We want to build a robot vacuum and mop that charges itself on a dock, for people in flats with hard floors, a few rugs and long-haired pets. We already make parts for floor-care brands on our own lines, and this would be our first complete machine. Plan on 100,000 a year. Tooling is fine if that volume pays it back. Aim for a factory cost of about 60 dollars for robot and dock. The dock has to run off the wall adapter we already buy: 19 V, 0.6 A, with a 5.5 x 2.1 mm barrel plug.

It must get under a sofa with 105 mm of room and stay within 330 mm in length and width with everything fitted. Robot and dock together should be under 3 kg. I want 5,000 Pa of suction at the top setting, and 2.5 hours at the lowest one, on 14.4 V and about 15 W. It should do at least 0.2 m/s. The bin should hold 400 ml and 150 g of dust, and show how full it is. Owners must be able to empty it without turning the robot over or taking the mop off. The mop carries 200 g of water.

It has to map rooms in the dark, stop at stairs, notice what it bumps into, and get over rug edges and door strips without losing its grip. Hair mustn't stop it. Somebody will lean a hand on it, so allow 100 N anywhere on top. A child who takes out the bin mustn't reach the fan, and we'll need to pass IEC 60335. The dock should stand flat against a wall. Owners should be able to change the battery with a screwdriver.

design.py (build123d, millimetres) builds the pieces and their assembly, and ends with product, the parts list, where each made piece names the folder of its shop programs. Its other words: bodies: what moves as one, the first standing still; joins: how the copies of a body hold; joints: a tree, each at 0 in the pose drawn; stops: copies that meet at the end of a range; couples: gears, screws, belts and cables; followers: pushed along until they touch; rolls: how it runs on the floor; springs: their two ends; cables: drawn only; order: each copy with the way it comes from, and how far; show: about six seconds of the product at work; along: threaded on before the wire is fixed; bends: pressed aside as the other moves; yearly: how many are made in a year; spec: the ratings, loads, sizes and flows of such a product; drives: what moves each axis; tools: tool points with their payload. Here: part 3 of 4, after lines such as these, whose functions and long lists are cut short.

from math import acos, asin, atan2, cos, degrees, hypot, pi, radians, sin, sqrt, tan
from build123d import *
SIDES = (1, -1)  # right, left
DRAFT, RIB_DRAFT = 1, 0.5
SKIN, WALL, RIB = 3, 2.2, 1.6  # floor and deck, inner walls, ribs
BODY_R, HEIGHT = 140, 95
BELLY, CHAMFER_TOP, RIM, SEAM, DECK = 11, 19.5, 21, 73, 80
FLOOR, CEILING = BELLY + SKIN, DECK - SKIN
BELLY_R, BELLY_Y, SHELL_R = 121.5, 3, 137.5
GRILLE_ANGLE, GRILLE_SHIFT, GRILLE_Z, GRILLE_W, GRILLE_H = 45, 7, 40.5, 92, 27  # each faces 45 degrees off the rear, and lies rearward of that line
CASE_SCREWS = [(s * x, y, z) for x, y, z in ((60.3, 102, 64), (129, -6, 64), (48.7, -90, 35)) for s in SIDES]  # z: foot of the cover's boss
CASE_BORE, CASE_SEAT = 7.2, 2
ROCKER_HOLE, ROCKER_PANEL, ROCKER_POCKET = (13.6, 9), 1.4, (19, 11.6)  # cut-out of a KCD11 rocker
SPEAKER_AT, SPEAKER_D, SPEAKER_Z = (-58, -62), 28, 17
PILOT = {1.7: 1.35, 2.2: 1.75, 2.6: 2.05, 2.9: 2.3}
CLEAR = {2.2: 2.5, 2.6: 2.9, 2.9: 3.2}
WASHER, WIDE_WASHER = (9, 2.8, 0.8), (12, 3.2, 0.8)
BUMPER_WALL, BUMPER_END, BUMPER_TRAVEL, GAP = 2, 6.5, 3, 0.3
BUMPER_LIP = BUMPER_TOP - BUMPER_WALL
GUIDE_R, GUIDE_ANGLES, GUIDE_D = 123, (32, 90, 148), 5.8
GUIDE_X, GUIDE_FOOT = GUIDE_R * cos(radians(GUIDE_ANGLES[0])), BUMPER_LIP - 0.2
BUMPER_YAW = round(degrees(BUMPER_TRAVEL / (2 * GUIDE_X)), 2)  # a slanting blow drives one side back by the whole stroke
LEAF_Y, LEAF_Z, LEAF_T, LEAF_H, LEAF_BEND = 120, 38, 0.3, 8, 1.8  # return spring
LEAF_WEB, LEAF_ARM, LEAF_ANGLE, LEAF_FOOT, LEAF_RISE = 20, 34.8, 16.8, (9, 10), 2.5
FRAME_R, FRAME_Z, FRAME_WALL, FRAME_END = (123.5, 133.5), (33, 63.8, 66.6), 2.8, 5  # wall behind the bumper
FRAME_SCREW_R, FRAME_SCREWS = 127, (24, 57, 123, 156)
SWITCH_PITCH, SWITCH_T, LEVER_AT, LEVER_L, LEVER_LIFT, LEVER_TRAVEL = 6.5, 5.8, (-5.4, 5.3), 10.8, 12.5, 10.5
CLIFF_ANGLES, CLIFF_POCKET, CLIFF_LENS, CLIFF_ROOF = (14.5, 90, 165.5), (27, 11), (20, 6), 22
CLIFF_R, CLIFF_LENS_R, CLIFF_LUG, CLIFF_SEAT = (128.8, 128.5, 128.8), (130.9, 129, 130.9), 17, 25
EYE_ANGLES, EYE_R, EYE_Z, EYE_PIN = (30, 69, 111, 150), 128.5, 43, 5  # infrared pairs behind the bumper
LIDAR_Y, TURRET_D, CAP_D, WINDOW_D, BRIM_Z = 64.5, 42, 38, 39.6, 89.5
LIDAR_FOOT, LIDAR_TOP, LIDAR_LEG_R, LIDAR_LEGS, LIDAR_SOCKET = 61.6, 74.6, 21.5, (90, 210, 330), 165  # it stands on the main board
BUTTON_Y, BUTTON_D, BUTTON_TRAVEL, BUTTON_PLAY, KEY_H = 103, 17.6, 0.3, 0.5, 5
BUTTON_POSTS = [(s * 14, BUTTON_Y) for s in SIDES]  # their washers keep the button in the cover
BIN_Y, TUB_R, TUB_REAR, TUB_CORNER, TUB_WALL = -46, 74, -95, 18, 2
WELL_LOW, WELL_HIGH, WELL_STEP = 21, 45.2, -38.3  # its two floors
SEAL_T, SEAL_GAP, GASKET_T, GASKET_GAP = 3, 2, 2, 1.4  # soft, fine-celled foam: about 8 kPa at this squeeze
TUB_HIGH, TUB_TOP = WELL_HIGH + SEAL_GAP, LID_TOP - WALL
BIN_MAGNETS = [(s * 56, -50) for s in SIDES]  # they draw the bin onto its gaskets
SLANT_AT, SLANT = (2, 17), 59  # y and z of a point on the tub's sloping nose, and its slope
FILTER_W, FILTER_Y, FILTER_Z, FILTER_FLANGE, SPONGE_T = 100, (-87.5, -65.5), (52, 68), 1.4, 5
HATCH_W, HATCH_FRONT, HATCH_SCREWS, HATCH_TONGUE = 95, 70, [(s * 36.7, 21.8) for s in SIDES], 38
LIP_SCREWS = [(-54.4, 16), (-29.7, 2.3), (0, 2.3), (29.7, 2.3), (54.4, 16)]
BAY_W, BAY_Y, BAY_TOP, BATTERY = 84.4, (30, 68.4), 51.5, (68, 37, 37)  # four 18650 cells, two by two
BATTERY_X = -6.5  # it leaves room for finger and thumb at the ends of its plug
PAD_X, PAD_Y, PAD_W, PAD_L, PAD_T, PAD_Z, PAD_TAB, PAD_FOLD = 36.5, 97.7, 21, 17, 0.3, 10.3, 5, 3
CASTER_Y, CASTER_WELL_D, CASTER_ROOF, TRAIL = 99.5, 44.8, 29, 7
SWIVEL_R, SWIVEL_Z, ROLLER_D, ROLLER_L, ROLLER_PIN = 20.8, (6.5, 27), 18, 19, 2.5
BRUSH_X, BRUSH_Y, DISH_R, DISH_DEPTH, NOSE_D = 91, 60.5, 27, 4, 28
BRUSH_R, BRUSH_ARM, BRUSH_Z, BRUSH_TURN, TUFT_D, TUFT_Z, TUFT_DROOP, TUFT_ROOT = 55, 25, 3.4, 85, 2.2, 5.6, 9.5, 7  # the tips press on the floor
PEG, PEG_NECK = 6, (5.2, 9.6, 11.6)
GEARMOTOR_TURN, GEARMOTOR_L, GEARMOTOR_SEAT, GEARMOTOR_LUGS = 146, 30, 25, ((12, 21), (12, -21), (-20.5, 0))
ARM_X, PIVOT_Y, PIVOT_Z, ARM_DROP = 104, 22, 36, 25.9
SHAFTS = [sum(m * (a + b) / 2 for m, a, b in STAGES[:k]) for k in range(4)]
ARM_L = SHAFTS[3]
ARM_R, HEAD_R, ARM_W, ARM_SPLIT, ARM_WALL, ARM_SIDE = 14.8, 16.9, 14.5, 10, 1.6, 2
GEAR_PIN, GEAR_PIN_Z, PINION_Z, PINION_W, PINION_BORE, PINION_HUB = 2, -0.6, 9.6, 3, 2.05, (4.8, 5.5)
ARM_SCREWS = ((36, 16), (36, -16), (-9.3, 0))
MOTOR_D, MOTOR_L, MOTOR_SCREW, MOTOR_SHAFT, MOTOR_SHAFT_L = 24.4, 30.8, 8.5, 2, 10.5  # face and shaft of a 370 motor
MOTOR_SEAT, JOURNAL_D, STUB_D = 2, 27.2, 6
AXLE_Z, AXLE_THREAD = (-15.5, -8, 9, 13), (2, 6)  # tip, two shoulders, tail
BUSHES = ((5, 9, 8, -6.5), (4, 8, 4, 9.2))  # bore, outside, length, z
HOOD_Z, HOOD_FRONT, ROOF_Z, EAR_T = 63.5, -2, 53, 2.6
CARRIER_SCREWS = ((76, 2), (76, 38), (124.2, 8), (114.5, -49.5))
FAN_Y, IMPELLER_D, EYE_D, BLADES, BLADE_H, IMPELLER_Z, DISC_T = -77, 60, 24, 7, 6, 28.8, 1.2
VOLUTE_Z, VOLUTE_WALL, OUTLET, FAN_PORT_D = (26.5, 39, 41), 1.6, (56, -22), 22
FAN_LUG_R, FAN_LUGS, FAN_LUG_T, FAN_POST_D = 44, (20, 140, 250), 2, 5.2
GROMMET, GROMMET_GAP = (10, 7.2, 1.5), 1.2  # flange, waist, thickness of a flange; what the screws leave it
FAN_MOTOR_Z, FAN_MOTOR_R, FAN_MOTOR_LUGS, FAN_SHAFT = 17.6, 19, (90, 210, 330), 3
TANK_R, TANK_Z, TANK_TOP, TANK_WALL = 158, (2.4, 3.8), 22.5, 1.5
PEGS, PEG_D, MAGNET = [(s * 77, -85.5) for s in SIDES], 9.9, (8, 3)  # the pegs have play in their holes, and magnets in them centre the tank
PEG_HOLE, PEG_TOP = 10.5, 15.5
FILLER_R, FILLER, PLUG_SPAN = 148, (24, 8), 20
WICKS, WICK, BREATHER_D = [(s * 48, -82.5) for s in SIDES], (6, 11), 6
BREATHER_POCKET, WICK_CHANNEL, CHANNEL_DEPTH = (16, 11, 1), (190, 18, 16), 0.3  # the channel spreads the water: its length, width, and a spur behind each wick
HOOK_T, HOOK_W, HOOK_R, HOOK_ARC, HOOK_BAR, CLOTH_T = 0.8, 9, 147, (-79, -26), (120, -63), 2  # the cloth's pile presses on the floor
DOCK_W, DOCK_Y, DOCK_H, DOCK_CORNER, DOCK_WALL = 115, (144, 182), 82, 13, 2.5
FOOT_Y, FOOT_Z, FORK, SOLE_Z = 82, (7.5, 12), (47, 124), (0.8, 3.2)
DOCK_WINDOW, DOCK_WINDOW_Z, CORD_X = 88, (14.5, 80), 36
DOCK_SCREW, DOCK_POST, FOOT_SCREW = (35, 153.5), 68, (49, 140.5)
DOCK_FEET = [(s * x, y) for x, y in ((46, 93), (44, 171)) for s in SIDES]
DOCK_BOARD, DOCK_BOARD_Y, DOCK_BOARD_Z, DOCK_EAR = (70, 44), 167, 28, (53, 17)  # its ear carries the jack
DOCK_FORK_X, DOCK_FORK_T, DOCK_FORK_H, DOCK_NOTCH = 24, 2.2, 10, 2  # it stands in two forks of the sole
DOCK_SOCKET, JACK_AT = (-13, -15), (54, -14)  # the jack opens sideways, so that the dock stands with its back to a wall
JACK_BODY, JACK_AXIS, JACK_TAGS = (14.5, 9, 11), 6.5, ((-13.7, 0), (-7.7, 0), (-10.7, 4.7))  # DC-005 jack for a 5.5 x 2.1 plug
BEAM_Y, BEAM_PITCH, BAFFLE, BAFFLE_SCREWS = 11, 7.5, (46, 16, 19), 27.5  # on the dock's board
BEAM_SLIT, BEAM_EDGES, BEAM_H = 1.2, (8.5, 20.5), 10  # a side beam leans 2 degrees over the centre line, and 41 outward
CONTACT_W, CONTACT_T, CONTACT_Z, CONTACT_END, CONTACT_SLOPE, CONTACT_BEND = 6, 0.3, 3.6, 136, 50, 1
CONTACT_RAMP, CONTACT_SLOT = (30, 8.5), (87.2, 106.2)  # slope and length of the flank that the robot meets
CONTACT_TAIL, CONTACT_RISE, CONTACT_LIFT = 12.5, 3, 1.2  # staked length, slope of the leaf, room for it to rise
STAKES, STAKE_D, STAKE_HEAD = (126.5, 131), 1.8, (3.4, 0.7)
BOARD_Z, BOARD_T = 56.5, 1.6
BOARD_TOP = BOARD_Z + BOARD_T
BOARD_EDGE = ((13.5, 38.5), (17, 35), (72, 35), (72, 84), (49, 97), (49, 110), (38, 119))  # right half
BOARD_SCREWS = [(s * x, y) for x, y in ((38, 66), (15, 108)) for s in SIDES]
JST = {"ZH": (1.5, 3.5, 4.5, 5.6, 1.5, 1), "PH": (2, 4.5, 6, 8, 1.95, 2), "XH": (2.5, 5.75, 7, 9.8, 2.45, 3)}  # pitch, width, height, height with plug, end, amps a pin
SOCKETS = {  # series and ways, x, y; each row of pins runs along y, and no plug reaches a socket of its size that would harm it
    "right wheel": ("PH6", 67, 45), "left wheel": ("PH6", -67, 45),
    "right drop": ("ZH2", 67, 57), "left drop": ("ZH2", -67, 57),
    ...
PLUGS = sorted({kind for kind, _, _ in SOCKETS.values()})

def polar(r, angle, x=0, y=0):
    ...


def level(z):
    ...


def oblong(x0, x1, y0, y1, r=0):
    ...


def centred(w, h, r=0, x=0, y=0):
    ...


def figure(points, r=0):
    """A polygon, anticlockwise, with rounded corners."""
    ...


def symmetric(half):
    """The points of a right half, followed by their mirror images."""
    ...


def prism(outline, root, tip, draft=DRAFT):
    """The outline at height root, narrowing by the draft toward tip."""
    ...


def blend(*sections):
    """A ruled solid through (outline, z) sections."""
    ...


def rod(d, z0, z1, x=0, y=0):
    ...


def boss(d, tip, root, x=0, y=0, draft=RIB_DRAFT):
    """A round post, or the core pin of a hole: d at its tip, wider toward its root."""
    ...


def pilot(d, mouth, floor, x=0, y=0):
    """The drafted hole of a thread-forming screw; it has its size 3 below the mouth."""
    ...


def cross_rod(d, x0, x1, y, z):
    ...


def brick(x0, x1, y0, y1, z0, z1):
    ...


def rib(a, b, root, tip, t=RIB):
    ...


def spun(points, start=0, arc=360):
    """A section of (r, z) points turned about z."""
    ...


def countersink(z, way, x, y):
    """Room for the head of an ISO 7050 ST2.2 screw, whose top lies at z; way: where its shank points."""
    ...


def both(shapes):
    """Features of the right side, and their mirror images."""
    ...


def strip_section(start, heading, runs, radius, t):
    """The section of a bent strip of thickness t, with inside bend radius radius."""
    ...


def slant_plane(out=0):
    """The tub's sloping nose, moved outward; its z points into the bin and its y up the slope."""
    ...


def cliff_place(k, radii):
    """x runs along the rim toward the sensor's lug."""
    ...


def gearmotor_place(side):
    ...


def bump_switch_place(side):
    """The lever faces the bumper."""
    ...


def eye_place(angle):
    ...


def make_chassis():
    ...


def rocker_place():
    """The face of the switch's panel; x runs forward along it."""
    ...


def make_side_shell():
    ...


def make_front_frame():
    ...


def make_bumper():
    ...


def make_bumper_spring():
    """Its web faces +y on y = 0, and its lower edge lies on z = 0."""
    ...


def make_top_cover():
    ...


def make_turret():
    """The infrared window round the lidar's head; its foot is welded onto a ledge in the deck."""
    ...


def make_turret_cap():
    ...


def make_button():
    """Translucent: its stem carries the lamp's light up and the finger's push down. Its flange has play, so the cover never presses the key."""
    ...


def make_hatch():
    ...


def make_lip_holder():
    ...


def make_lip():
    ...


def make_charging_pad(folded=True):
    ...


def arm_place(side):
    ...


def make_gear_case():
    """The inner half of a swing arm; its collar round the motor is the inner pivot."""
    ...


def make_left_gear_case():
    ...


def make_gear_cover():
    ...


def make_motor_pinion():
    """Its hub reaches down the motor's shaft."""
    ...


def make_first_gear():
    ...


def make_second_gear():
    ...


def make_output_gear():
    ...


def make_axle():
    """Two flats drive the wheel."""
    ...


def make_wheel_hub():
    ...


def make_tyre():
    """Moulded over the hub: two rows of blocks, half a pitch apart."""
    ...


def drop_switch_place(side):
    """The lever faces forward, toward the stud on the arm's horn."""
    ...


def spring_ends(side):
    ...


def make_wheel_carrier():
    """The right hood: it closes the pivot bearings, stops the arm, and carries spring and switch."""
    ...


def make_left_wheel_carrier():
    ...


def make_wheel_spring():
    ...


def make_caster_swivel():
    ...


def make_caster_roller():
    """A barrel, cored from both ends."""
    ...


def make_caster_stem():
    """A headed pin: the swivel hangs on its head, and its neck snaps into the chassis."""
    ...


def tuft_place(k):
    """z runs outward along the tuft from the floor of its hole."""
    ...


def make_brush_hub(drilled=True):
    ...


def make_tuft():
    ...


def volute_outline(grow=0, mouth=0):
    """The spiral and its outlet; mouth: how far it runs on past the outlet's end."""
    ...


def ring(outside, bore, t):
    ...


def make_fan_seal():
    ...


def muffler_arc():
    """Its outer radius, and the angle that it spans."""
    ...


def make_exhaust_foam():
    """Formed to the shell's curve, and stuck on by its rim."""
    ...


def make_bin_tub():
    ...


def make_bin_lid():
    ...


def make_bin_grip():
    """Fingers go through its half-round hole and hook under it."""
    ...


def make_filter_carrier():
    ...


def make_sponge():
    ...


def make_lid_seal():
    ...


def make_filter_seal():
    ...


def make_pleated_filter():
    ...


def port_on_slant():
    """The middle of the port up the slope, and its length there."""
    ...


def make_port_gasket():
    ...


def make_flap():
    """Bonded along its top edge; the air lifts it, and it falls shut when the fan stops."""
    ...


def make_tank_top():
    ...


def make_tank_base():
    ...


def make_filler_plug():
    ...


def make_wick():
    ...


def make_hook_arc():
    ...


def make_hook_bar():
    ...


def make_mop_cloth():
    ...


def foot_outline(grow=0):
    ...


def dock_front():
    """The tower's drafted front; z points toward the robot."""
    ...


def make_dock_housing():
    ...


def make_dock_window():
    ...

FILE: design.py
def make_dock_sole(staked=True):
    """It carries all of the dock's electrics, which are plugged in before the housing comes down over them."""
    (low, top), (head_d, head_h), tail = SOLE_Z, STAKE_HEAD, CONTACT_Z + CONTACT_T
    x, y, seat = DOCK_FORK_X, DOCK_BOARD_Y + BOARD_T / 2, DOCK_BOARD_Z + DOCK_NOTCH
    with BuildPart() as sole:
        with BuildSketch(level(low)):
            add(foot_outline(-DOCK_WALL - 0.2))
            add(centred(7.6 + 2 * DOCK_WALL, 12.6 + 2 * DOCK_WALL, 3 + DOCK_WALL, CORD_X, DOCK_Y[1] + 1.5), mode=Mode.SUBTRACT)
        extrude(amount=top - low)
        add(both([boss(8.6, DOCK_POST, top, *DOCK_SCREW), prism(oblong(PAD_X - 4, PAD_X + 4, CONTACT_END - CONTACT_TAIL + 0.5, STAKES[1] + 2), top, CONTACT_Z, 0)]))
        add(both([rod(STAKE_D, CONTACT_Z, tail, PAD_X, at) for at in STAKES]))
        head = (head_d, tail, tail + head_h) if staked else (STAKE_D, tail, tail + head_h * (head_d / STAKE_D) ** 2)
        add(both([rod(*head, PAD_X, at) for at in STAKES]))
        add(both([rib((x, y - 5), (x, y + 5), top, seat + DOCK_FORK_H, DOCK_FORK_T + 0.4), rib((x - 4, y), (x + 4, y), top, DOCK_BOARD_Z - 2, 2.2)]))
        add(both([blend((centred(8, BOARD_T + 0.1, 0, x, y), seat), (centred(8, BOARD_T + 0.3, 0, x, y), seat + DOCK_FORK_H - 0.6),
                        (centred(8, BOARD_T + 1.3, 0, x, y), seat + DOCK_FORK_H))]), mode=Mode.SUBTRACT)
        add(both([rib((at, 90), (at, 130), top, FOOT_Z[0] - DOCK_WALL) for at in (29.5, 48)]))
        add(both([boss(5.6, DOCK_POST - 2, low, *DOCK_SCREW), rod(CLEAR[2.6], DOCK_POST - 2, DOCK_POST, *DOCK_SCREW),
                  countersink(low, 1, *FOOT_SCREW), rod(CLEAR[2.2], low, top, *FOOT_SCREW)]), mode=Mode.SUBTRACT)
    return sole.part


def contact_runs():
    """A staked tail, a rising leaf, a hump whose flat top meets the robot's pad, and a ramp toward the robot."""
    rise, slope, middle, crest = radians(CONTACT_RISE), radians(CONTACT_SLOPE), CONTACT_BEND + CONTACT_T / 2, 3
    up = PAD_Z - CONTACT_Z - CONTACT_T - 2 * middle * (1 - cos(slope))
    along = CONTACT_END - CONTACT_TAIL - PAD_Y - crest / 2 - 2 * middle * sin(slope)
    leaf, flank = (along * sin(slope) - up * cos(slope)) / sin(slope - rise), (up * cos(rise) - along * sin(rise)) / sin(slope - rise)
    return [(CONTACT_TAIL, -CONTACT_RISE), (leaf, CONTACT_RISE - CONTACT_SLOPE), (flank, CONTACT_SLOPE), (crest, CONTACT_RAMP[0]), (CONTACT_RAMP[1], 0)]


def make_dock_contact():
    with BuildPart() as contact:
        section = strip_section((CONTACT_END, CONTACT_Z + CONTACT_T / 2), 180, contact_runs(), CONTACT_BEND, CONTACT_T)
        add(Solid.extrude(Plane.YZ.offset(-CONTACT_W / 2) * section, (CONTACT_W, 0, 0)))
        add([rod(STAKE_D + 0.2, CONTACT_Z, CONTACT_Z + 1, 0, y) for y in STAKES], mode=Mode.SUBTRACT)
    return contact.part


# ---------------------------------------------------------------- boards

def make_main_board():
    with BuildPart() as board:
        with BuildSketch():
            add(figure(symmetric(BOARD_EDGE)))
            with Locations(*BOARD_SCREWS):
                Circle(1.5, mode=Mode.SUBTRACT)
            with Locations(*[polar(LIDAR_LEG_R, a, 0, LIDAR_Y) for a in LIDAR_LEGS]):
                Circle(CLEAR[2.2] / 2, mode=Mode.SUBTRACT)
        extrude(amount=BOARD_T)
    return board.part


def dock_board_edge():
    """Two notches key it in the sole's forks."""
    (w, h), (ear_x, ear_h), half = (size / 2 for size in DOCK_BOARD), DOCK_EAR, DOCK_FORK_T / 2 + 0.2
    notch = lambda x: [(x - half, -h), (x - half, DOCK_NOTCH - h), (x + half, DOCK_NOTCH - h), (x + half, -h)]
    return [(-w, -h), *notch(-DOCK_FORK_X), *notch(DOCK_FORK_X), (ear_x, -h), (ear_x, ear_h - h), (w, ear_h - h), (w, h), (-w, h)]


def make_dock_board():
    with BuildPart() as board:
        with BuildSketch():
            add(figure(dock_board_edge()))
            with Locations(*[(s * BAFFLE_SCREWS, BEAM_Y) for s in SIDES]):
                Circle(CLEAR[2.2] / 2, mode=Mode.SUBTRACT)
            for x, y in JACK_TAGS:
                with Locations((JACK_AT[0] + x, JACK_AT[1] + y)):
                    SlotOverall(3, 1, rotation=0 if y else 90, mode=Mode.SUBTRACT)
        extrude(amount=BOARD_T)
    return board.part


def make_beam_baffle():
    """A cell for each lamp. The middle one shines through a slit; an edge cuts each side beam off at the centre line, on which the robot then steers."""
    width, height, depth = BAFFLE
    cells = [(RIB - BEAM_PITCH) / 2, (BEAM_PITCH - RIB) / 2], [(BEAM_PITCH + RIB) / 2, width / 2 - RIB]
    middle, side = (prism(oblong(*cell, RIB - height / 2, height / 2 - RIB, 0.6), 0, depth - RIB, RIB_DRAFT) for cell in cells)
    with BuildPart() as baffle:
        add([prism(centred(width, height, 2), 0, depth, RIB_DRAFT), prism(centred(2 * BAFFLE_SCREWS + 7, 7, 3), 0, 2, 0), *both([boss(4.6, 6, 2, BAFFLE_SCREWS)])])
        add([middle, *both([side, pilot(2.2, 0, 6, BAFFLE_SCREWS)])], mode=Mode.SUBTRACT)
        add([prism(centred(BEAM_SLIT, BEAM_H), depth - RIB, depth, 0), *both([prism(oblong(*BEAM_EDGES, -BEAM_H / 2, BEAM_H / 2), depth - RIB, depth, 0)])], mode=Mode.SUBTRACT)
    return baffle.part


# ---------------------------------------------------------------- bought parts

def cross_recess(top, span, depth):
    return [Rot(0, 0, a) * Solid.extrude(Plane.XZ.offset(0.1 * span) * figure([(-span / 2, top), (span / 2, top), (0.1 * span, top - depth), (-0.1 * span, top - depth)]).face(), (0, 0.2 * span, 0)) for a in (0, 90)]


def make_pan_screw(d, length, head, high, point=True):
    """ISO 7049 with a point, ISO 7045 without."""
    tip = [(0.1 * d, -length), (d / 2, 0.8 * d - length)] if point else [(0.38 * d, -length), (d / 2, 0.12 * d - length)]
    with BuildPart() as screw:
        add(spun([(0, -length), *tip, (d / 2, 0), (head / 2, 0), (head / 2, 0.55 * high), (0.32 * head, high), (0, high)]))
        add(cross_recess(high, 0.55 * head, 0.6 * high), mode=Mode.SUBTRACT)
    return screw.part


def make_flat_screw(length):
    """ISO 7050 ST2.2; the top of its head lies on z = 0."""
    with BuildPart() as screw:
        add(spun([(0, -length), (0.3, -length), (1.1, 1.4 - length), (1.1, -1.2), (2.1, -0.2), (2.1, -0.05), (0, -0.05)]))
        add(cross_recess(0, 2.4, 0.9), mode=Mode.SUBTRACT)
    return screw.part


def make_dowel(d, length):
    with BuildPart() as dowel:
        add(rod(d, 0, length))
        chamfer(dowel.edges().filter_by(GeomType.CIRCLE), 0.1 * d)
    return dowel.part


def make_round(d, length):
    with BuildPart() as piece:
        add(rod(d, 0, length))
    return piece.part


def make_wheel_motor():
    """370 can with its Hall board and socket; its face lies on z = 0."""
    with BuildPart() as motor:
        add(rod(MOTOR_D, -MOTOR_L, 0))
        fillet(motor.edges().sort_by(Axis.Z)[-1], 0.8)
        add([rod(6.45, 0, 1.5), rod(8, -MOTOR_L - 1, -MOTOR_L), rod(MOTOR_D - 0.4, -MOTOR_L - 2.2, -MOTOR_L - 1)])
        add([brick(-11, -7.6, -4.5, 4.5, -MOTOR_L - 7.2, -MOTOR_L - 2.2), *[brick(7.6, 9.2, y - 2, y + 2, -MOTOR_L - 5.2, -MOTOR_L - 2.2) for y in (-3, 3)]])
        add([rod(MOTOR_SHAFT + 0.06, -MOTOR_L - 3, 2), *[rod(3, -3.5, 0, 0, s * MOTOR_SCREW) for s in SIDES]], mode=Mode.SUBTRACT)
    return motor.part


def make_wheel_motor_rotor():
    """Shaft and encoder magnet."""
    with BuildPart() as rotor:
        add([rod(MOTOR_SHAFT, -MOTOR_L - 5, MOTOR_SHAFT_L), rod(13, -MOTOR_L - 5.4, -MOTOR_L - 2.5)])
    return rotor.part


def make_gearmotor():
    """Flat 50:1 gearbox with an upright 310 motor; the output's axis is z."""
    low = FLOOR + DISH_DEPTH
    with BuildPart() as unit:
        with BuildSketch(level(low)):
            Circle(16.5)
            with Locations((GEARMOTOR_L, 0)):
                Circle(13.5)
            add(figure([polar(16.5, 84.3), polar(13.5, 84.3, GEARMOTOR_L), polar(13.5, -84.3, GEARMOTOR_L), polar(16.5, -84.3)]))
        extrude(amount=11.6)
        with BuildSketch(level(GEARMOTOR_SEAT)):
            for x, y in GEARMOTOR_LUGS:
                with Locations((x * (1 if y else 0.8), y * 0.8)):
                    SlotCenterToCenter(0.4 * (abs(y) or abs(x)), 6, rotation=90 if y else 0)
        extrude(amount=2)
        add([rod(NOSE_D - 0.3, low - 3, low), rod(MOTOR_D, low + 11.6, low + 30, GEARMOTOR_L), rod(6.5, low + 30, low + 31.5, GEARMOTOR_L)])
        add([prism(centred(0.4, 2, 0, GEARMOTOR_L + s * 8), low + 30, low + 33, 0) for s in SIDES])  # terminals
        add([rod(5.1, low - 3, low + 9), rod(12.2, low + 1.9, low + 4.1), *[rod(CLEAR[2.2], low, low + 12, *at) for at in GEARMOTOR_LUGS]], mode=Mode.SUBTRACT)
    return unit.part


def make_gearmotor_peg():
    low, (neck, neck_low, neck_high) = FLOOR + DISH_DEPTH, PEG_NECK
    with BuildPart() as peg:
        add([rod(5, low - 3.2, low + 8.8), rod(12, low + 2, low + 4), rod(10.5, low - 4.6, low - 3.2)])
        add(blend((centred(PEG - 1.6, PEG - 1.6), 5.4), (centred(PEG, PEG), 6.8), (centred(PEG, PEG), low - 4.6)))
        add([brick(s * neck / 2 + min(s, 0), s * neck / 2 + max(s, 0), -PEG, PEG, neck_low, neck_high) for s in SIDES], mode=Mode.SUBTRACT)
    return peg.part


def make_fan_stator():
    """The blower's volute with its three forks, and under it the driver board, bearing tube and wound stator."""
    (low, high, top), waist = VOLUTE_Z, GROMMET[1] / 2
    with BuildPart() as stator:
        add(prism(volute_outline(VOLUTE_WALL + 0.1), low, top, 0))
        with BuildSketch(level(low)):
            for angle in FAN_LUGS:
                add(Rot(0, 0, angle) * oblong(31, FAN_LUG_R + 3.6, -waist - 2, waist + 2, 1.2))
                add(Rot(0, 0, angle) * oblong(FAN_LUG_R, FAN_LUG_R + 5, 0.4 - waist, waist - 0.4), mode=Mode.SUBTRACT)
            with Locations(*[polar(FAN_LUG_R, a) for a in FAN_LUGS]):
                Circle(waist, mode=Mode.SUBTRACT)
        extrude(amount=FAN_LUG_T)
        add([prism(volute_outline(0, 0.5), low + VOLUTE_WALL, high, 0), rod(FAN_SHAFT + 1.6, low, high), rod(FAN_PORT_D, high, top)], mode=Mode.SUBTRACT)
        add([rod(4.6, FAN_MOTOR_Z, low, *polar(FAN_MOTOR_R, a)) for a in FAN_MOTOR_LUGS])
        add([rod(44, FAN_MOTOR_Z - 1.6, FAN_MOTOR_Z), rod(9, FAN_MOTOR_Z, 24.3), rod(21.4, 19.6, 23.6), brick(15.5, 21, -4, 4, FAN_MOTOR_Z, FAN_MOTOR_Z + 4)])
        add([rod(FAN_SHAFT + 0.06, FAN_MOTOR_Z - 1.6, 25), rod(5.4, FAN_MOTOR_Z - 1.6, FAN_MOTOR_Z - 0.6)], mode=Mode.SUBTRACT)
        add([Rot(0, 0, a) * brick(6, 11, -0.6, 0.6, 19.6, 23.6) for a in range(0, 360, 40)], mode=Mode.SUBTRACT)
    return stator.part


def make_fan_rotor():
    """Bell, shaft and shrouded impeller, which the blower's maker balances as one."""
    deck, eye, r, shaft = IMPELLER_Z + DISC_T, EYE_D / 2, IMPELLER_D / 2, FAN_SHAFT / 2
    line, roof, lip = ((eye - 0.5, 0), (21, -38), (r - 1.8, -60)), deck + BLADE_H, VOLUTE_Z[1] - 0.7  # the blades sweep back from the way that it turns
    with BuildSketch() as blade:
        with BuildLine():
            front, back = [ThreePointArc(*[polar(radius + s / 2, a + 20 * s / radius) for radius, a in line]) for s in SIDES]
            Line(front @ 0, back @ 0)
            Line(front @ 1, back @ 1)
        make_face()
    with BuildPart() as rotor:
        add(spun([(0, 16.2), (2.5, 16.2), (2.5, 16.9), (shaft, 16.9), (shaft, 24.5), (11, 24.5), (11, 19), (13.5, 19), (13.5, 25.6), (shaft, 25.6),
                  (shaft, IMPELLER_Z), (r, IMPELLER_Z), (r, deck), (4, deck), (3, deck + 4), (0, deck + 4)]))
        add([Rot(0, 0, 360 * k / BLADES) * prism(blade.sketch, deck, roof, 0) for k in range(BLADES)])
        add(spun([(eye, roof), (r, roof), (r, roof + DISC_T), (eye + 1.2, roof + DISC_T), (eye + 1.2, lip), (eye, lip)]))
    return rotor.part

def make_lidar_base():
    legs = [polar(LIDAR_LEG_R, a) for a in LIDAR_LEGS]
    with BuildPart() as base:
        add(rod(38.6, LIDAR_FOOT, LIDAR_TOP))
        add([rod(5.5, BOARD_TOP, LIDAR_FOOT + 4, *at) for at in legs] + [Rot(0, 0, LIDAR_SOCKET) * brick(18, 22, -4, 4, LIDAR_FOOT, LIDAR_FOOT + 4)])
        add([rod(12.1, LIDAR_FOOT + 3, LIDAR_TOP), rod(24.2, LIDAR_FOOT + 4.9, LIDAR_FOOT + 9.1)], mode=Mode.SUBTRACT)
        add([rod(PILOT[2.2], BOARD_TOP, BOARD_TOP + 6, *at) for at in legs], mode=Mode.SUBTRACT)
    return base.part


def make_lidar_head():
    with BuildPart() as head:
        add([rod(33, LIDAR_TOP + 0.4, HEIGHT - WALL - 1), rod(12, LIDAR_FOOT + 3.2, LIDAR_TOP + 1), rod(24, LIDAR_FOOT + 5, LIDAR_FOOT + 9)])
        add([Plane.XZ * rod(d, -17, -12, x, 85) for x, d in ((-5, 5), (4, 7))], mode=Mode.SUBTRACT)  # laser and receiver
    return head.part


def make_switch_case():
    with BuildPart() as case:
        add([brick(-6.4, 6.4, -1.5, 5, 0, SWITCH_T), *[brick(x - 0.6, x + 0.6, -5, -1.5, 2.65, 3.15) for x in (-5.08, 0, 5.08)]])
        add([brick(-6.2, -4.6, 5, 5.8, z, z + 1.2) for z in (0, SWITCH_T - 1.2)])
        add([rod(2, 0, SWITCH_T, s * SWITCH_PITCH / 2) for s in SIDES] + [rod(0.56, 0.5, SWITCH_T - 0.5, *LEVER_AT)], mode=Mode.SUBTRACT)
    return case.part


def make_switch_lever():
    """Along x from its hinge."""
    with BuildPart() as lever:
        add([brick(0, LEVER_L, -0.1, 0.1, 1.3, SWITCH_T - 1.3), rod(0.5, 0.6, SWITCH_T - 0.6)])
    return lever.part


def make_cliff_sensor():
    seat = CLIFF_ROOF + 1.6
    with BuildPart() as sensor:
        add([prism(centred(*CLIFF_LENS, 1), CLIFF_ROOF - 1.5, seat, 0), prism(centred(CLIFF_LENS[0] + 2, CLIFF_LENS[1] + 0.6, 1), seat, CLIFF_SEAT + 4, 0)])
        add([prism(oblong(0, CLIFF_LUG + 2.6, -2.6, 2.6, 2.5), CLIFF_SEAT, CLIFF_SEAT + 2, 0), *[rod(4, CLIFF_ROOF - 2.5, CLIFF_ROOF, s * 5) for s in SIDES]])
        add(rod(CLEAR[2.2], CLIFF_SEAT, CLIFF_SEAT + 2, CLIFF_LUG), mode=Mode.SUBTRACT)
    return sensor.part


def make_eye():
    """A small board with an infrared emitter and receiver that look along +y."""
    with BuildPart() as eye:
        add(prism(oblong(-8, 8, -4, 4, 1), 0, 1.2, 0))
        add([s for x in (-5.4, 5.4) for s in (brick(x - 2, x + 2, 1.2, 3.8, 1.2, 6), Plane.XZ * rod(3, -5, -3.8, x, 4))] + [brick(-8, -3, -4, -1, 1.2, 5)])
        add([rod(CLEAR[2.2], 0, 1.2), rod(1.6, 0, 2.2, EYE_PIN)], mode=Mode.SUBTRACT)
    return eye.part


def make_battery():
    """Four cells and their protection board in a sleeve."""
    length, width, height = BATTERY
    with BuildPart() as pack:
        with BuildSketch(Plane.YZ):
            RectangleRounded(width, height, 9.2)
        extrude(amount=length / 2, both=True)
    return pack.part


def make_speaker():
    with BuildPart() as speaker:
        add(spun([(0, -2.4), (7, -2.4), (7, -1), (SPEAKER_D / 2 - 2, 0), (SPEAKER_D / 2, 0), (SPEAKER_D / 2, 2.6), (SPEAKER_D / 2 - 1.5, 2.6), (4, 1), (0, 1.8)]))
    return speaker.part


def make_rocker_switch():
    """KCD11; the panel's face lies on z = 0."""
    w, h = ROCKER_HOLE
    with BuildPart() as switch:
        add([prism(centred(15, 10.4, 0.6), 0, 1.2, 0), brick(-w / 2 + 0.1, w / 2 - 0.1, -h / 2 + 0.1, h / 2 - 0.1, -10, 0), *[brick(x - 0.3, x + 0.3, -1.4, 1.4, -14, -10) for x in (0, 4.5)]])
        add(Solid.extrude(Plane.XZ.offset(3.4) * figure([(-5.5, 1.2), (5.5, 1.2), (5.5, 2.6), (0, 1.6), (-5.5, 1.5)]).face(), (0, 6.8, 0)))
        add([Solid.extrude(Plane.XZ.offset(2) * figure([(s * (w / 2 - 0.2), -ROCKER_PANEL - 0.3), (s * (w / 2 + 0.8), -ROCKER_PANEL - 0.3), (s * (w / 2 - 0.2), -7)]).face(), (0, 4, 0)) for s in SIDES])
    return switch.part


def make_key_case():
    with BuildPart() as key:
        add(brick(-3, 3, -3, 3, 0, 3.5))
        add([rod(3.56, 1, 3.5), rod(4.6, 1.3, 2.6)], mode=Mode.SUBTRACT)
    return key.part


def make_key_plunger():
    with BuildPart() as plunger:
        add([rod(3.5, 1.4, KEY_H), rod(4.5, 1.6, 2.6)])
    return plunger.part


def make_plug(kind):
    """A JST socket with its keyed plug in it; the pins stand in a row along y."""
    (pitch, width, height, top, end, _), ways = JST[kind[:2]], int(kind[2])
    half, w = (ways - 1) * pitch / 2, width / 2
    with BuildPart() as plug:
        add([brick(-w, w, -half - end, half + end, 0, height), brick(0.55 - w, w - 0.55, 0.65 - half - end, half + end - 0.65, height, top)])
        add(brick(w - 0.55, w - 0.05, -half - 0.5, half + 0.5, height, top - 0.8))
        add([prism(centred(0.7 * pitch, 0.7 * pitch, 0, 0, y), top - 1.5, top, 0) for y in [k * pitch - half for k in range(ways)]], mode=Mode.SUBTRACT)
    return plug.part


def make_grommet():
    (flange, waist, t), bore = GROMMET, FAN_POST_D / 2
    with BuildPart() as grommet:
        add(spun([(bore, -t), (flange / 2, -t), (flange / 2, 0), (waist / 2, 0), (waist / 2, FAN_LUG_T), (flange / 2, FAN_LUG_T), (flange / 2, FAN_LUG_T + t), (bore, FAN_LUG_T + t)]))
    return grommet.part


def make_breather():
    with BuildPart() as valve:
        add(spun([(0.4, -0.6), (BREATHER_D / 2 + 1.5, -0.6), (BREATHER_D / 2 + 1.5, 0), (BREATHER_D / 2, 0), (BREATHER_D / 2, 3.4), (BREATHER_D / 2 + 0.3, 3.5), (1, 8), (0, 8), (0, 7), (0.4, 7)]))
    return valve.part


def make_jack():
    """It stands on z = 0, and opens toward +x on x = 0."""
    length, width, height = JACK_BODY
    with BuildPart() as jack:
        add([brick(-3.5, 0, -width / 2, width / 2, 0, height), brick(-length, -3.5, -width / 2, width / 2, 0, JACK_AXIS), cross_rod(width - 1, -length, -3.5, 0, JACK_AXIS)])
        add(cross_rod(6.4, -9.5, 0, 0, JACK_AXIS) - cross_rod(2, -9.5, -1, 0, JACK_AXIS), mode=Mode.SUBTRACT)
    return jack.part


# ---------------------------------------------------------------- assembly

def socket_place(name):
    _, x, y = SOCKETS[name]
    return Pos(x, y, BOARD_Z) * Rot(0, 180, 0) if name == "battery" else Pos(x, y, BOARD_TOP)


def sockets(kind):
    return [name for name, socket in SOCKETS.items() if socket[0] == kind]


def beacon_place():
    return Pos(0, DOCK_BOARD_Y + BOARD_T, DOCK_BOARD_Z + DOCK_BOARD[1] / 2) * Rot(90, 0, 0)


if __name__ == "__main__":
    arms, over = [arm_place(s) for s in SIDES], Rot(180, 0, 0)
    axles = [arm * Pos(ARM_L, 0) for arm in arms]
    gearmotors = [gearmotor_place(s) for s in SIDES]
    brushes = [Pos(s * BRUSH_X, BRUSH_Y) * Rot(0, 0, 90 + s * (BRUSH_TURN - 90)) for s in SIDES]
    switches = [drop_switch_place(s) for s in SIDES] + [bump_switch_place(s) for s in SIDES]
    switch_screws = [(s * at.X, at.Y, at.Z) for place in switches[::2] for at in [(place * Pos(-SWITCH_PITCH / 2, 0, SWITCH_T)).position] for s in SIDES]
    cliffs, eyes = [cliff_place(k, CLIFF_LENS_R) for k in range(3)], [eye_place(a) for a in EYE_ANGLES]
    fan, caster, lidar, key = Pos(0, FAN_Y), Pos(0, CASTER_Y), Pos(0, LIDAR_Y), Pos(0, BUTTON_Y, BOARD_TOP)
    roller = Pos(0, CASTER_Y - TRAIL, ROLLER_D / 2) * Rot(0, 90, 0)
    beacon = beacon_place()
    slant, port = slant_plane().location, port_on_slant()[0]
    guides, fan_lugs = [polar(GUIDE_R, a) for a in GUIDE_ANGLES], [polar(FAN_LUG_R, a, 0, FAN_Y) for a in FAN_LUGS]

    small, middle, large = make_pan_screw(2.2, 6.5, 4.2, 1.8), make_pan_screw(2.6, 8, 4.9, 2.1), make_pan_screw(2.9, 9.5, 5.5, 2.4)
    short_flat, long_flat, switch_screw = make_flat_screw(6.5), make_flat_screw(9.5), make_pan_screw(1.7, 10, 3.2, 1.2)
    motor_screw, axle_screw, board_screw = make_pan_screw(3, 5, 5.6, 2.4, False), make_pan_screw(2, 6, 4, 1.6, False), make_pan_screw(2.6, 6.5, 4.9, 2.1)
    gear_cover, pinion, first_gear, second_gear, output_gear = make_gear_cover(), make_motor_pinion(), make_first_gear(), make_second_gear(), make_output_gear()
    axle, hub, tyre, spring, motor, rotor = make_axle(), make_wheel_hub(), make_tyre(), make_wheel_spring(), make_wheel_motor(), make_wheel_motor_rotor()
    gear_pin, bushes = make_dowel(GEAR_PIN, 14), [ring(outside, bore, length) for bore, outside, length, _ in BUSHES]
    gearmotor, peg, brush_hub, tuft = make_gearmotor(), make_gearmotor_peg(), make_brush_hub(), make_tuft()
    switch_case, lever, cliff_sensor, eye = make_switch_case(), make_switch_lever(), make_cliff_sensor(), make_eye()
    pad, contact, seal, grommet, wick, hook_arc = make_charging_pad(), make_dock_contact(), make_fan_seal(), make_grommet(), make_wick(), make_hook_arc()
    muffler, wide_washer = make_exhaust_foam(), ring(*WIDE_WASHER)
    magnet, washer, foot, plugs = make_round(*MAGNET), ring(*WASHER), make_round(8, SOLE_Z[0]), {kind: make_plug(kind) for kind in PLUGS}

    assembly = Compound(children=[
        Location() * make_chassis(),  # Chassis-1
        Location() * make_side_shell(),  # Side shell-1
        Location() * make_top_cover(),  # Top cover-1
        *[Pos(x, y, z - CASE_SEAT) * over * large for x, y, z in CASE_SCREWS],  # Case screw
        Location() * make_front_frame(),  # Front frame-1
        *[Pos(*polar(FRAME_SCREW_R, a), FRAME_Z[0] + 2) * middle for a in FRAME_SCREWS],  # Frame screw
        Location() * make_bumper(),  # Bumper-1
        *[Pos(*at, GUIDE_FOOT - WIDE_WASHER[2]) * wide_washer for at in guides + BUTTON_POSTS],  # Guide washer
        *[Pos(*at, GUIDE_FOOT - WIDE_WASHER[2]) * over * middle for at in guides + BUTTON_POSTS],  # Guide screw
        Pos(0, LEAF_Y, LEAF_Z) * make_bumper_spring(),  # Bumper spring-1
        Pos(0, LEAF_Y - LEAF_FOOT[1] + 3.5, LEAF_Z - LEAF_RISE + LEAF_T) * small,  # Spring screw-1
        *[at * switch_case for at in switches],  # Microswitch
        *[at * Pos(*LEVER_AT) * Rot(0, 0, LEVER_LIFT) * lever for at in switches],  # Switch lever
        *[Pos(*at) * switch_screw for at in switch_screws],  # Switch screw
        *[at * cliff_sensor for at in cliffs],  # Cliff sensor
        *[at * Pos(CLIFF_LUG, 0, CLIFF_SEAT + 2) * small for at in cliffs],  # Cliff screw
        *[at * eye for at in eyes],  # Obstacle sensor
        *[at * Pos(0, 0, 1.2) * small for at in eyes],  # Sensor screw
        lidar * make_turret(),  # Turret-1
        lidar * make_turret_cap(),  # Turret cap-1
        lidar * make_lidar_base(),  # Lidar base-1
        lidar * make_lidar_head(),  # Lidar head-1
        *[Pos(*polar(LIDAR_LEG_R, a, 0, LIDAR_Y), BOARD_Z) * over * small for a in LIDAR_LEGS],  # Lidar screw
        Pos(0, BUTTON_Y) * make_button(),  # Button-1
        key * make_key_case(),  # Start key-1
        key * make_key_plunger(),  # Start key plunger-1
        Pos(0, 0, BOARD_Z) * make_main_board(),  # Main board-1
        *[Pos(*at, BOARD_TOP) * board_screw for at in BOARD_SCREWS],  # Board screw
        *[socket_place(name) * plugs["ZH2"] for name in sockets("ZH2")],  # Plug ZH2
        *[socket_place(name) * plugs["PH2"] for name in sockets("PH2")],  # Plug PH2
        *[socket_place(name) * plugs["PH3"] for name in sockets("PH3")],  # Plug PH3
        *[socket_place(name) * plugs["PH4"] for name in sockets("PH4")],  # Plug PH4
        *[socket_place(name) * plugs["PH6"] for name in sockets("PH6")],  # Plug PH6
        *[socket_place(name) * plugs["XH2"] for name in sockets("XH2")],  # Plug XH2
        *[socket_place(name) * plugs["XH4"] for name in sockets("XH4")],  # Plug XH4
        *[socket_place(name) * plugs["XH5"] for name in sockets("XH5")],  # Plug XH5
        Pos(BATTERY_X, sum(BAY_Y) / 2, BAY_TOP - 0.2 - BATTERY[2] / 2) * make_battery(),  # Battery-1
        Pos(*SPEAKER_AT, SPEAKER_Z) * make_speaker(),  # Speaker-1
        rocker_place() * make_rocker_switch(),  # Power switch-1
        *[Pos(s * PAD_X, PAD_Y, PAD_Z) * pad for s in SIDES],  # Charging pad
        Location() * make_hatch(),  # Battery hatch-1
        *[Pos(*at, BELLY) * over * short_flat for at in HATCH_SCREWS],  # Hatch screw
        Location() * make_lip(),  # Inlet lip-1
        Location() * make_lip_holder(),  # Lip holder-1
        *[Pos(*at, BELLY) * over * short_flat for at in LIP_SCREWS],  # Lip screw
        Location() * make_wheel_carrier(),  # Right wheel carrier-1
        Location() * make_left_wheel_carrier(),  # Left wheel carrier-1
        *[Pos(s * x, y, PIVOT_Z + EAR_T) * middle for s in SIDES for x, y in CARRIER_SCREWS],  # Carrier screw
        *[Pos(spring_ends(s)[1]) * Rot(-90, 0, 0) * spring for s in SIDES],  # Wheel spring
        arms[0] * make_gear_case(),  # Right gear case-1
        arms[1] * make_left_gear_case(),  # Left gear case-1
        *[arm * gear_cover for arm in arms],  # Gear cover
        *[arm * Pos(*at, ARM_W) * long_flat for arm in arms for at in ARM_SCREWS],  # Gear cover screw
        *[arm * motor for arm in arms],  # Wheel motor
        *[arm * rotor for arm in arms],  # Wheel motor rotor
        *[arm * Pos(0, s * MOTOR_SCREW, MOTOR_SEAT) * motor_screw for arm in arms for s in SIDES],  # Motor screw
        *[arm * Pos(0, 0, PINION_Z) * pinion for arm in arms],  # Motor pinion
        *[arm * Pos(x, 0, GEAR_PIN_Z) * gear_pin for arm in arms for x in SHAFTS[1:3]],  # Gear pin
        *[arm * Pos(SHAFTS[1], 0) * first_gear for arm in arms],  # First gear
        *[arm * Pos(SHAFTS[2], 0) * second_gear for arm in arms],  # Second gear
        *[at * output_gear for at in axles],  # Output gear
        *[at * axle for at in axles],  # Axle
        *[at * Pos(0, 0, BUSHES[0][3]) * bushes[0] for at in axles],  # Inner bush
        *[at * Pos(0, 0, BUSHES[1][3]) * bushes[1] for at in axles],  # Outer bush
        *[at * hub for at in axles],  # Wheel hub
        *[at * tyre for at in axles],  # Tyre
        *[at * Pos(0, 0, AXLE_Z[0] - 1.6) * over * axle_screw for at in axles],  # Axle screw
        caster * make_caster_swivel(),  # Caster swivel-1
        caster * make_caster_stem(),  # Caster stem-1
        roller * make_caster_roller(),  # Caster roller-1
        roller * Pos(0, 0, -14) * make_dowel(ROLLER_PIN, 28),  # Caster pin-1
        *[at * gearmotor for at in gearmotors],  # Brush gearmotor
        *[at * Pos(*lug, GEARMOTOR_SEAT + 2) * small for at in gearmotors for lug in GEARMOTOR_LUGS],  # Gearmotor screw
        *[at * peg for at in brushes],  # Brush peg
        *[at * brush_hub for at in brushes],  # Brush hub
        *[at * tuft_place(k) * tuft for at in brushes for k in range(3)],  # Tuft
        fan * make_fan_stator(),  # Fan stator-1
        fan * make_fan_rotor(),  # Fan rotor-1
        *[Pos(*at, VOLUTE_Z[0]) * grommet for at in fan_lugs],  # Fan grommet
        *[Pos(*at, VOLUTE_Z[0] + FAN_LUG_T + GROMMET_GAP) * washer for at in fan_lugs],  # Fan washer
        *[Pos(*at, VOLUTE_Z[0] + FAN_LUG_T + GROMMET_GAP + WASHER[2]) * middle for at in fan_lugs],  # Fan screw
        *[fan * Pos(0, 0, z) * seal for z in (VOLUTE_Z[2], WELL_HIGH)],  # Fan seal
        *[Rot(0, 0, s * (GRILLE_ANGLE - degrees(GRILLE_SHIFT / SHELL_R)) - 90 - muffler_arc()[1] / 2) * Pos(0, 0, GRILLE_Z) * muffler for s in SIDES],  # Exhaust foam
        slant * Pos(0, port, -GASKET_GAP) * make_port_gasket(),  # Port gasket-1
        Location() * make_bin_tub(),  # Bin tub-1
        Location() * make_bin_lid(),  # Bin lid-1
        Pos(0, 0, TUB_TOP - GASKET_T) * make_lid_seal(),  # Lid seal-1
        Location() * make_bin_grip(),  # Bin grip-1
        slant * Pos(0, port + 2.7, TUB_WALL) * make_flap(),  # Bin flap-1
        Location() * make_filter_carrier(),  # Filter carrier-1
        Pos(0, 0, FILTER_Z[1] - SEAL_T) * make_filter_seal(),  # Filter seal-1
        Pos(0, sum(FILTER_Y) / 2, FILTER_Z[0] + 1.4) * make_pleated_filter(),  # Pleated filter-1
        Pos(0, sum(FILTER_Y) / 2, FILTER_Z[1] + FILTER_FLANGE - SPONGE_T) * make_sponge(),  # Sponge-1
        Location() * make_tank_top(),  # Tank top-1
        Location() * make_tank_base(),  # Tank base-1
        Location() * make_filler_plug(),  # Filler plug-1
        Pos(0, -FILLER_R, TANK_Z[0] + BREATHER_POCKET[2]) * make_breather(),  # Breather-1
        *[Pos(*at, TANK_Z[0] - HOOK_T) * wick for at in WICKS],  # Wick
        *[Pos(*at, z) * magnet for z in (PEG_TOP + 0.1, PEG_TOP - MAGNET[1]) for at in PEGS],  # Tank magnet
        *[Pos(*at, z) * magnet for z in (TUB_HIGH - 0.1 - MAGNET[1], TUB_HIGH) for at in BIN_MAGNETS],  # Bin magnet
        *[Pos(0, 0, TANK_Z[0] - HOOK_T) * Rot(0, 0, a) * hook_arc for a in (0, -180 - sum(HOOK_ARC))],  # Hook arc
        Pos(0, HOOK_BAR[1], TANK_Z[0] - HOOK_T) * make_hook_bar(),  # Hook bar-1
        Pos(0, 0, TANK_Z[0] - HOOK_T - CLOTH_T) * make_mop_cloth(),  # Mop cloth-1
        Location() * make_dock_housing(),  # Dock housing-1
        Location() * make_dock_sole(),  # Dock sole-1
        dock_front().location * Pos(0, sum(DOCK_WINDOW_Z) / 2 - FOOT_Z[1], -1) * make_dock_window(),  # Dock window-1
        beacon * make_dock_board(),  # Dock board-1
        beacon * Pos(*DOCK_SOCKET, BOARD_T) * Rot(0, 0, 90) * plugs["PH2"],  # Dock plug-1
        beacon * Pos(0, BEAM_Y, BOARD_T) * make_beam_baffle(),  # Beam baffle-1
        *[beacon * Pos(s * BAFFLE_SCREWS, BEAM_Y) * over * small for s in SIDES],  # Baffle screw
        *[Pos(s * PAD_X, 0) * contact for s in SIDES],  # Dock contact
        beacon * Pos(*JACK_AT, BOARD_T) * make_jack(),  # Dock jack-1
        *[Pos(s * DOCK_SCREW[0], DOCK_SCREW[1], DOCK_POST - 2) * over * middle for s in SIDES],  # Dock screw
        *[Pos(s * FOOT_SCREW[0], FOOT_SCREW[1], SOLE_Z[0]) * over * short_flat for s in SIDES],  # Foot screw
        *[Pos(*at) * foot for at in DOCK_FEET],  # Dock foot
    ])


# ---------------------------------------------------------------- product

def named(piece, *numbers):
    return [f"{piece}-{n}" for n in numbers]


def every(piece, count, first=1):
    return named(piece, *range(first, first + count))


def point(place, x=0, y=0, z=0):
    return [round(v, 2) for v in (place * Pos(x, y, z)).position]


def made(name, material, finish, **more):
    return {name: {"folder": name.lower().replace(" ", "_"), "material": material, "finish": finish, **more}}


def unit(name, material, finish, grams, **more):
    return {"bought": name, "material": material, "finish": finish, "grams": grams, **more}


def thread(d, pitch, start, end, male=False):
    return {"male": male, "d": d, "pitch": pitch, "from": start, "to": end}


def flat_screw(length):
    return unit(f"countersunk tapping screw ISO 7050 ST2.2 x {length}", "steel", "blackened steel", 0.03 * length, threads=[thread(2.2, -0.8, [0, 0, -1.2], [0, 0, -length], True)])


def plug(kind):
    series, ways = kind[:2], int(kind[2])
    return unit(f"JST {series} socket with keyed plug, {ways} ways, {JST[series][5]} A a way", "PA6", WHITE, 0.08 * JST[series][0] * ways)


def hinge(name, on, at, axis, **more):
    return {"name": name, "type": "hinge", "on": on, "moves": name, "at": at, "axis": axis, **more}


def slide(name, at, axis, travel, **more):
    return {"name": name, "type": "slide", "on": "frame", "moves": name, "at": at, "axis": axis, "range": travel, **more}


def put(copies, way=None, travel=0, **more):
    copies = [copies] if isinstance(copies, str) else copies
    return {"put": copies, **({"from": list(way), "travel": travel} if way else {}), **more}


UP, DOWN, AHEAD, BEHIND, ACROSS = [0, 0, 1], [0, 0, -1], [0, 1, 0], [0, -1, 0], [1, 0, 0]
HANDS = ((1, "right", 1), (2, "left", -1))  # copy number, name, side
GRAPHITE, BLACK, GLOSS, SMOKE, WHITE = "#2f2e35 plastic", "#1d1d20 plastic", "#0e0e10 plastic", "#70686a clear", "white plastic"
WHEEL_MOTOR = "brushed DC motor 370, 14.4 V 5600 rpm, 1.5 A stall, shaft 2 x 10.5, with Hall encoder"
GEARMOTOR = "side brush gear motor 14.4 V 1.5 W, 50:1, 150 rpm, with lead and plug"
FAN_MOTOR = "suction blower 14.4 V 35 W 30000 rpm, brushless fan motor with two ball bearings and driver, balanced to G2.5, four wires"
LIDAR = "time-of-flight lidar module 5 V 1 W, 360 rpm, with brushless motor and encoder"
MICROSWITCH, KEY = "hinge-lever limit switch KW10, 0.5 N, 1 A, with return spring, lead and plug", "tact switch 6 x 6 x 5, 2.5 N, with return dome"
SLANT_IN = [0, -round(sin(radians(SLANT)), 4), round(cos(radians(SLANT)), 4)]

pieces = {
    **made("Chassis", "PC-ABS", "#333238 plastic"), **made("Side shell", "PC-ABS", "#3b3a3a plastic"), **made("Top cover", "PC-ABS", GRAPHITE),
    **made("Front frame", "PC-ABS", BLACK), **made("Bumper", "PC", BLACK), **made("Bumper spring", "stainless spring steel 301", "stainless steel", flexible=True),
    **made("Turret", "PC", GLOSS), **made("Turret cap", "PC", GLOSS), **made("Button", "PC", GRAPHITE),
    **made("Main board", "FR4", "green"), **made("Charging pad", "brass C260", "nickel", set=True),
    **made("Battery hatch", "PC-ABS", "#333238 plastic"), **made("Inlet lip", "TPE", "black rubber"), **made("Lip holder", "PC-ABS", "#333238 plastic"),
    **made("Right wheel carrier", "PC-ABS", BLACK), **made("Left wheel carrier", "PC-ABS", BLACK), **made("Wheel spring", "spring steel", "zinc steel"),
    **made("Right gear case", "PC-ABS", GLOSS), **made("Left gear case", "PC-ABS", GLOSS), **made("Gear cover", "PC-ABS", GLOSS),
    **made("Motor pinion", "brass C360", "brass"), **made("First gear", "acetal (POM)", WHITE), **made("Second gear", "PA6", "#e6dfc4 plastic"),
    **made("Output gear", "acetal (POM)", WHITE), **made("Axle", "free-cutting steel 11SMnPb30", "steel", threads=[thread(AXLE_THREAD[0], 0.4, [0, 0, AXLE_Z[0]], [0, 0, AXLE_Z[0] + AXLE_THREAD[1]])]),
    **made("Wheel hub", "acetal (POM)", BLACK), **made("Tyre", "TPU", "#3a3838 rubber"),
    **made("Caster swivel", "acetal (POM)", BLACK), **made("Caster stem", "cold-heading steel C10C", "zinc steel"), **made("Caster roller", "PA6", "#6f7472 plastic"),
    **made("Brush hub", "PA6", BLACK),
    **made("Fan seal", "foam", "black foam"), **made("Exhaust foam", "foam", "black foam"), **made("Port gasket", "foam", "black foam"),
    **made("Lid seal", "foam", "dark grey foam"), **made("Filter seal", "foam", "dark grey foam"),
    **made("Bin tub", "PC", SMOKE), **made("Bin lid", "PC", SMOKE), **made("Bin grip", "PC", SMOKE), **made("Bin flap", "rubber EPDM", "dark grey rubber"),
    **made("Filter carrier", "ABS", "#8d8380 plastic"), **made("Sponge", "foam", "#8d8380 foam"),
    **made("Tank top", "ABS", "#25272b plastic"), **made("Tank base", "ABS", "#3d4650 plastic"), **made("Filler plug", "silicone", "#35d6d0 rubber"),
    **made("Wick", "felt", "white felt"), **made("Hook arc", "fabric", "black fabric"), **made("Hook bar", "fabric", "black fabric"), **made("Mop cloth", "fabric", "dark grey fabric"),
    **made("Dock housing", "ABS", "#161617 plastic"), **made("Dock sole", "ABS", BLACK, set=True), **made("Dock window", "PC", "#050506 plastic"),
    **made("Dock board", "FR4", "green"), **made("Beam baffle", "ABS", BLACK), **made("Dock contact", "phosphor bronze", "nickel", flexible=True),
    **{f"{use} screw": {"bought": "TAPPING 2.2x6.5"} for use in ("Spring", "Cliff", "Sensor", "Lidar", "Gearmotor", "Baffle")},
    **{f"{use} screw": {"bought": "TAPPING 2.6x8"} for use in ("Guide", "Frame", "Carrier", "Fan", "Dock")}, "Board screw": {"bought": "TAPPING 2.6x6.5"},
    "Case screw": {"bought": "TAPPING 2.9x9.5"}, "Motor screw": {"bought": "ISO7045 M3x5"}, "Axle screw": {"bought": "ISO7045 M2x6"},  # both machine screws have a locking patch
    "Hatch screw": flat_screw(6.5), "Lip screw": flat_screw(6.5), "Foot screw": flat_screw(6.5), "Gear cover screw": flat_screw(9.5),
    "Switch screw": unit("pan head thread-forming screw 1.7 x 10", "steel", "zinc steel", 0.2, threads=[thread(1.7, -0.65, [0, 0, 0], [0, 0, -10], True)]),
    "Fan washer": unit("large washer 2.8 x 9 x 0.8", "steel", "zinc steel", 0.36), "Guide washer": unit("mudguard washer 3.2 x 12 x 0.8", "steel", "zinc steel", 0.66),
    "Fan grommet": unit("rubber grommet 5 x 7 x 10, groove 2", "rubber", "black rubber", 0.3),
    "Gear pin": {"bought": "ISO2338 2x14"}, "Caster pin": unit("steel pin 2.5 x 28, knurled at one end", "steel", "zinc steel", 1.1),

    **{f"{use} magnet": {"bought": "MAGNET 8x3"} for use in ("Tank", "Bin")},
    "Inner bush": unit("sintered bronze bush 5 x 9 x 8", "bronze", "bronze", 2.4), "Outer bush": unit("sintered bronze bush 4 x 8 x 4", "bronze", "bronze", 1),
    "Wheel motor": unit(WHEEL_MOTOR, "steel", "zinc steel", 58, threads=[thread(3, 0.5, [0, s * MOTOR_SCREW, 0], [0, s * MOTOR_SCREW, -3.5]) for s in SIDES]),
    "Wheel motor rotor": unit(WHEEL_MOTOR, "steel", "blackened steel", 4),
    "Brush gearmotor": unit(GEARMOTOR, "ABS", GLOSS, 52), "Brush peg": unit(GEARMOTOR, "steel", "chrome", 5),
    "Tuft": unit("tuft of nylon bristles 2.2 x 37 with anchor staple", "PA6", "#3c3c3e plastic", 0.2, flexible=True),
    "Fan stator": unit(FAN_MOTOR, "PC-ABS", "#d9d9d4 plastic", 68), "Fan rotor": unit(FAN_MOTOR, "steel", BLACK, 30),
    "Lidar base": unit(LIDAR, "ABS", BLACK, 30), "Lidar head": unit(LIDAR, "ABS", BLACK, 15),
    "Microswitch": unit(MICROSWITCH, "pbt", "black plastic", 0.5), "Switch lever": unit(MICROSWITCH, "stainless steel 301", "stainless steel", 0.06),
    "Start key": unit(KEY, "PA6", "black plastic", 0.25), "Start key plunger": unit(KEY, "PA6", "black plastic", 0.05),
    "Cliff sensor": unit("infrared cliff sensor module 3.3 V 20 mA", "PC", "#15152a plastic", 2.5),
    "Obstacle sensor": unit("infrared obstacle sensor module 3.3 V 20 mA", "FR4", "green", 1.5),
    **{f"Plug {kind}": plug(kind) for kind in PLUGS}, "Dock plug": plug("PH2"),
    "Battery": unit("lithium-ion battery pack 14.4 V 2600 mAh, four 18650 cells, with protection board and thermistor", "steel", "#1f7fd6 plastic", 200),
    "Speaker": unit("mylar voice speaker 28 mm, 8 ohm, 1 W, with lead and plug", "steel", "black plastic", 6),
    "Power switch": unit("rocker switch KCD11 snap-in, 6 A, with lead and plug", "PA6", "black plastic", 2),
    "Pleated filter": unit("pleated paper filter H11, 97 x 19 x 11", "paper", "white paper", 5),
    "Breather": unit("silicone duckbill air valve 6 mm", "silicone", "white rubber", 0.25),
    "Dock jack": unit("right-angle power jack DC-005, pin 2, for 5.5 x 2.1 plugs, 30 V 2 A", "pbt", "black plastic", 1.65),
    "Dock foot": unit("self-adhesive rubber foot 8 x 0.8", "rubber", "black rubber", 0.05),
}

plug_of = {name: f"Plug {kind}-{k + 1}" for kind in PLUGS for k, name in enumerate(sockets(kind))}

bodies = {
    "frame": ["Chassis-1"], "bumper": ["Bumper-1"], "button": ["Button-1", "Start key plunger-1"], "lidar": ["Lidar head-1"],
    "fan": ["Fan rotor-1"],
    "caster swivel": ["Caster swivel-1", "Caster pin-1"], "caster roller": ["Caster roller-1"],
    "bin": ["Bin tub-1", "Bin lid-1", "Bin grip-1", "Bin flap-1", "Lid seal-1", "Filter carrier-1", "Filter seal-1", "Pleated filter-1", "Sponge-1", *named("Bin magnet", 3, 4)],
    "dock": ["Dock housing-1", "Dock sole-1", "Dock window-1", "Dock board-1", "Beam baffle-1", "Dock jack-1", "Dock plug-1",
             *every("Baffle screw", 2), *every("Foot screw", 2), *every("Dock contact", 2), *every("Dock screw", 2), *every("Dock foot", 4)],
}
joints = [
    {**slide("bumper", [0, GUIDE_R, BUMPER_LIP], AHEAD, {"slide": [-BUMPER_TRAVEL, 0], "turn": [-BUMPER_YAW, BUMPER_YAW]}), "type": "turn-slide", "about": UP,
     "after": {"bumper.slide": -BUMPER_TRAVEL / 2}},
    slide("button", [0, BUTTON_Y, DECK], UP, [-BUTTON_TRAVEL, 0], holds_by=["Start key plunger-1", "Start key-1"]),
    slide("bin", [0, BIN_Y, WELL_LOW], UP, [0, 70], loose=True),  # two pairs of magnets hold it down with about 20 N
    slide("dock", [0, DOCK_Y[0], 0], AHEAD, [0, 260], loose=True),  # a thing of its own on the floor, which the robot drives off and onto
    hinge("lidar", "frame", [0, LIDAR_Y, LIDAR_FOOT + 8], UP), hinge("fan", "frame", [0, FAN_Y, FAN_MOTOR_Z + 3], UP),
    hinge("caster swivel", "frame", [0, CASTER_Y, CASTER_ROOF - 4], UP), hinge("caster roller", "caster swivel", [0, CASTER_Y - TRAIL, ROLLER_D / 2], ACROSS),
]
drives = [
    {"joint": "lidar", "by": ["Lidar base-1", "Lidar head-1"], "rated": 0.002, "peak": 0.005, "speed": 2160},
    {"joint": "fan", "by": ["Fan stator-1", "Fan rotor-1"], "rated": 0.008, "peak": 0.015, "speed": 180000},
]
stops = [{"joint": "bumper.slide", "at": at, "between": ["Bumper-1", "Top cover-1"]} for at in (-BUMPER_TRAVEL, 0)]
stops += [{"joint": "button", "at": at, "between": ["Start key plunger-1", "Start key-1"]} for at in (-BUTTON_TRAVEL, 0)]
joins = [
    ["Turret cap-1", "Turret-1", "weld"], ["Turret-1", "Top cover-1", "weld"], ["Button-1", "Start key plunger-1", "rests"],
    ["Start key-1", "Main board-1", "solder"], ["Speaker-1", "Chassis-1", "glue"], ["Power switch-1", "Side shell-1", "snap"],
    *[[copy, "Main board-1", "solder"] for copy in plug_of.values()], *[[copy, "Dock board-1", "solder"] for copy in ("Dock plug-1", "Dock jack-1")],
    *[[pad, "Chassis-1", "stake"] for pad in every("Charging pad", 2)],  # their tabs are folded over
    ["Caster stem-1", "Chassis-1", "snap"], *[[contact, "Dock sole-1", "stake"] for contact in every("Dock contact", 2)],
    ["Caster pin-1", "Caster swivel-1", "press"],  # it grips by a knurl
    *[[foam, "Side shell-1", "glue"] for foam in every("Exhaust foam", 2)],
    ["Fan seal-1", "Fan stator-1", "glue"], ["Fan seal-2", "Top cover-1", "glue"], ["Port gasket-1", "Top cover-1", "glue"],
    ["Bin lid-1", "Bin tub-1", "snap"], ["Bin grip-1", "Bin lid-1", "weld"], ["Bin flap-1", "Bin tub-1", "glue"],
    ["Lid seal-1", "Bin lid-1", "glue"], ["Filter seal-1", "Filter carrier-1", "glue"], ["Filter seal-1", "Bin tub-1", "press"], ["Sponge-1", "Filter carrier-1", "press"],
    ["Tank base-1", "Tank top-1", "weld"], ["Filler plug-1", "Tank top-1", "press"], ["Breather-1", "Tank base-1", "press"], *[[wick, "Tank base-1", "press"] for wick in every("Wick", 2)],
    *[[f"Tank magnet-{k}", "Chassis-1" if k < 3 else "Tank top-1", "glue"] for k in (1, 2, 3, 4)], *[[f"Tank magnet-{k + 2}", f"Tank magnet-{k}", "magnet"] for k in (1, 2)],
    *[[f"Bin magnet-{k}", "Top cover-1" if k < 3 else "Bin tub-1", "glue"] for k in (1, 2, 3, 4)],
    *[[strip, "Tank base-1", "glue"] for strip in ("Hook arc-1", "Hook arc-2", "Hook bar-1")],
    *[["Mop cloth-1", strip, "glue"] for strip in ("Hook arc-1", "Hook arc-2", "Hook bar-1")],  # it clings to the hooks and peels off for washing
    ["Dock window-1", "Dock housing-1", "glue"], *[[foot, "Dock sole-1", "glue"] for foot in every("Dock foot", 4)],
]
couples, followers, springs, bends, modules = [], [], [], [["Bumper spring-1", "Bumper-1"]], []
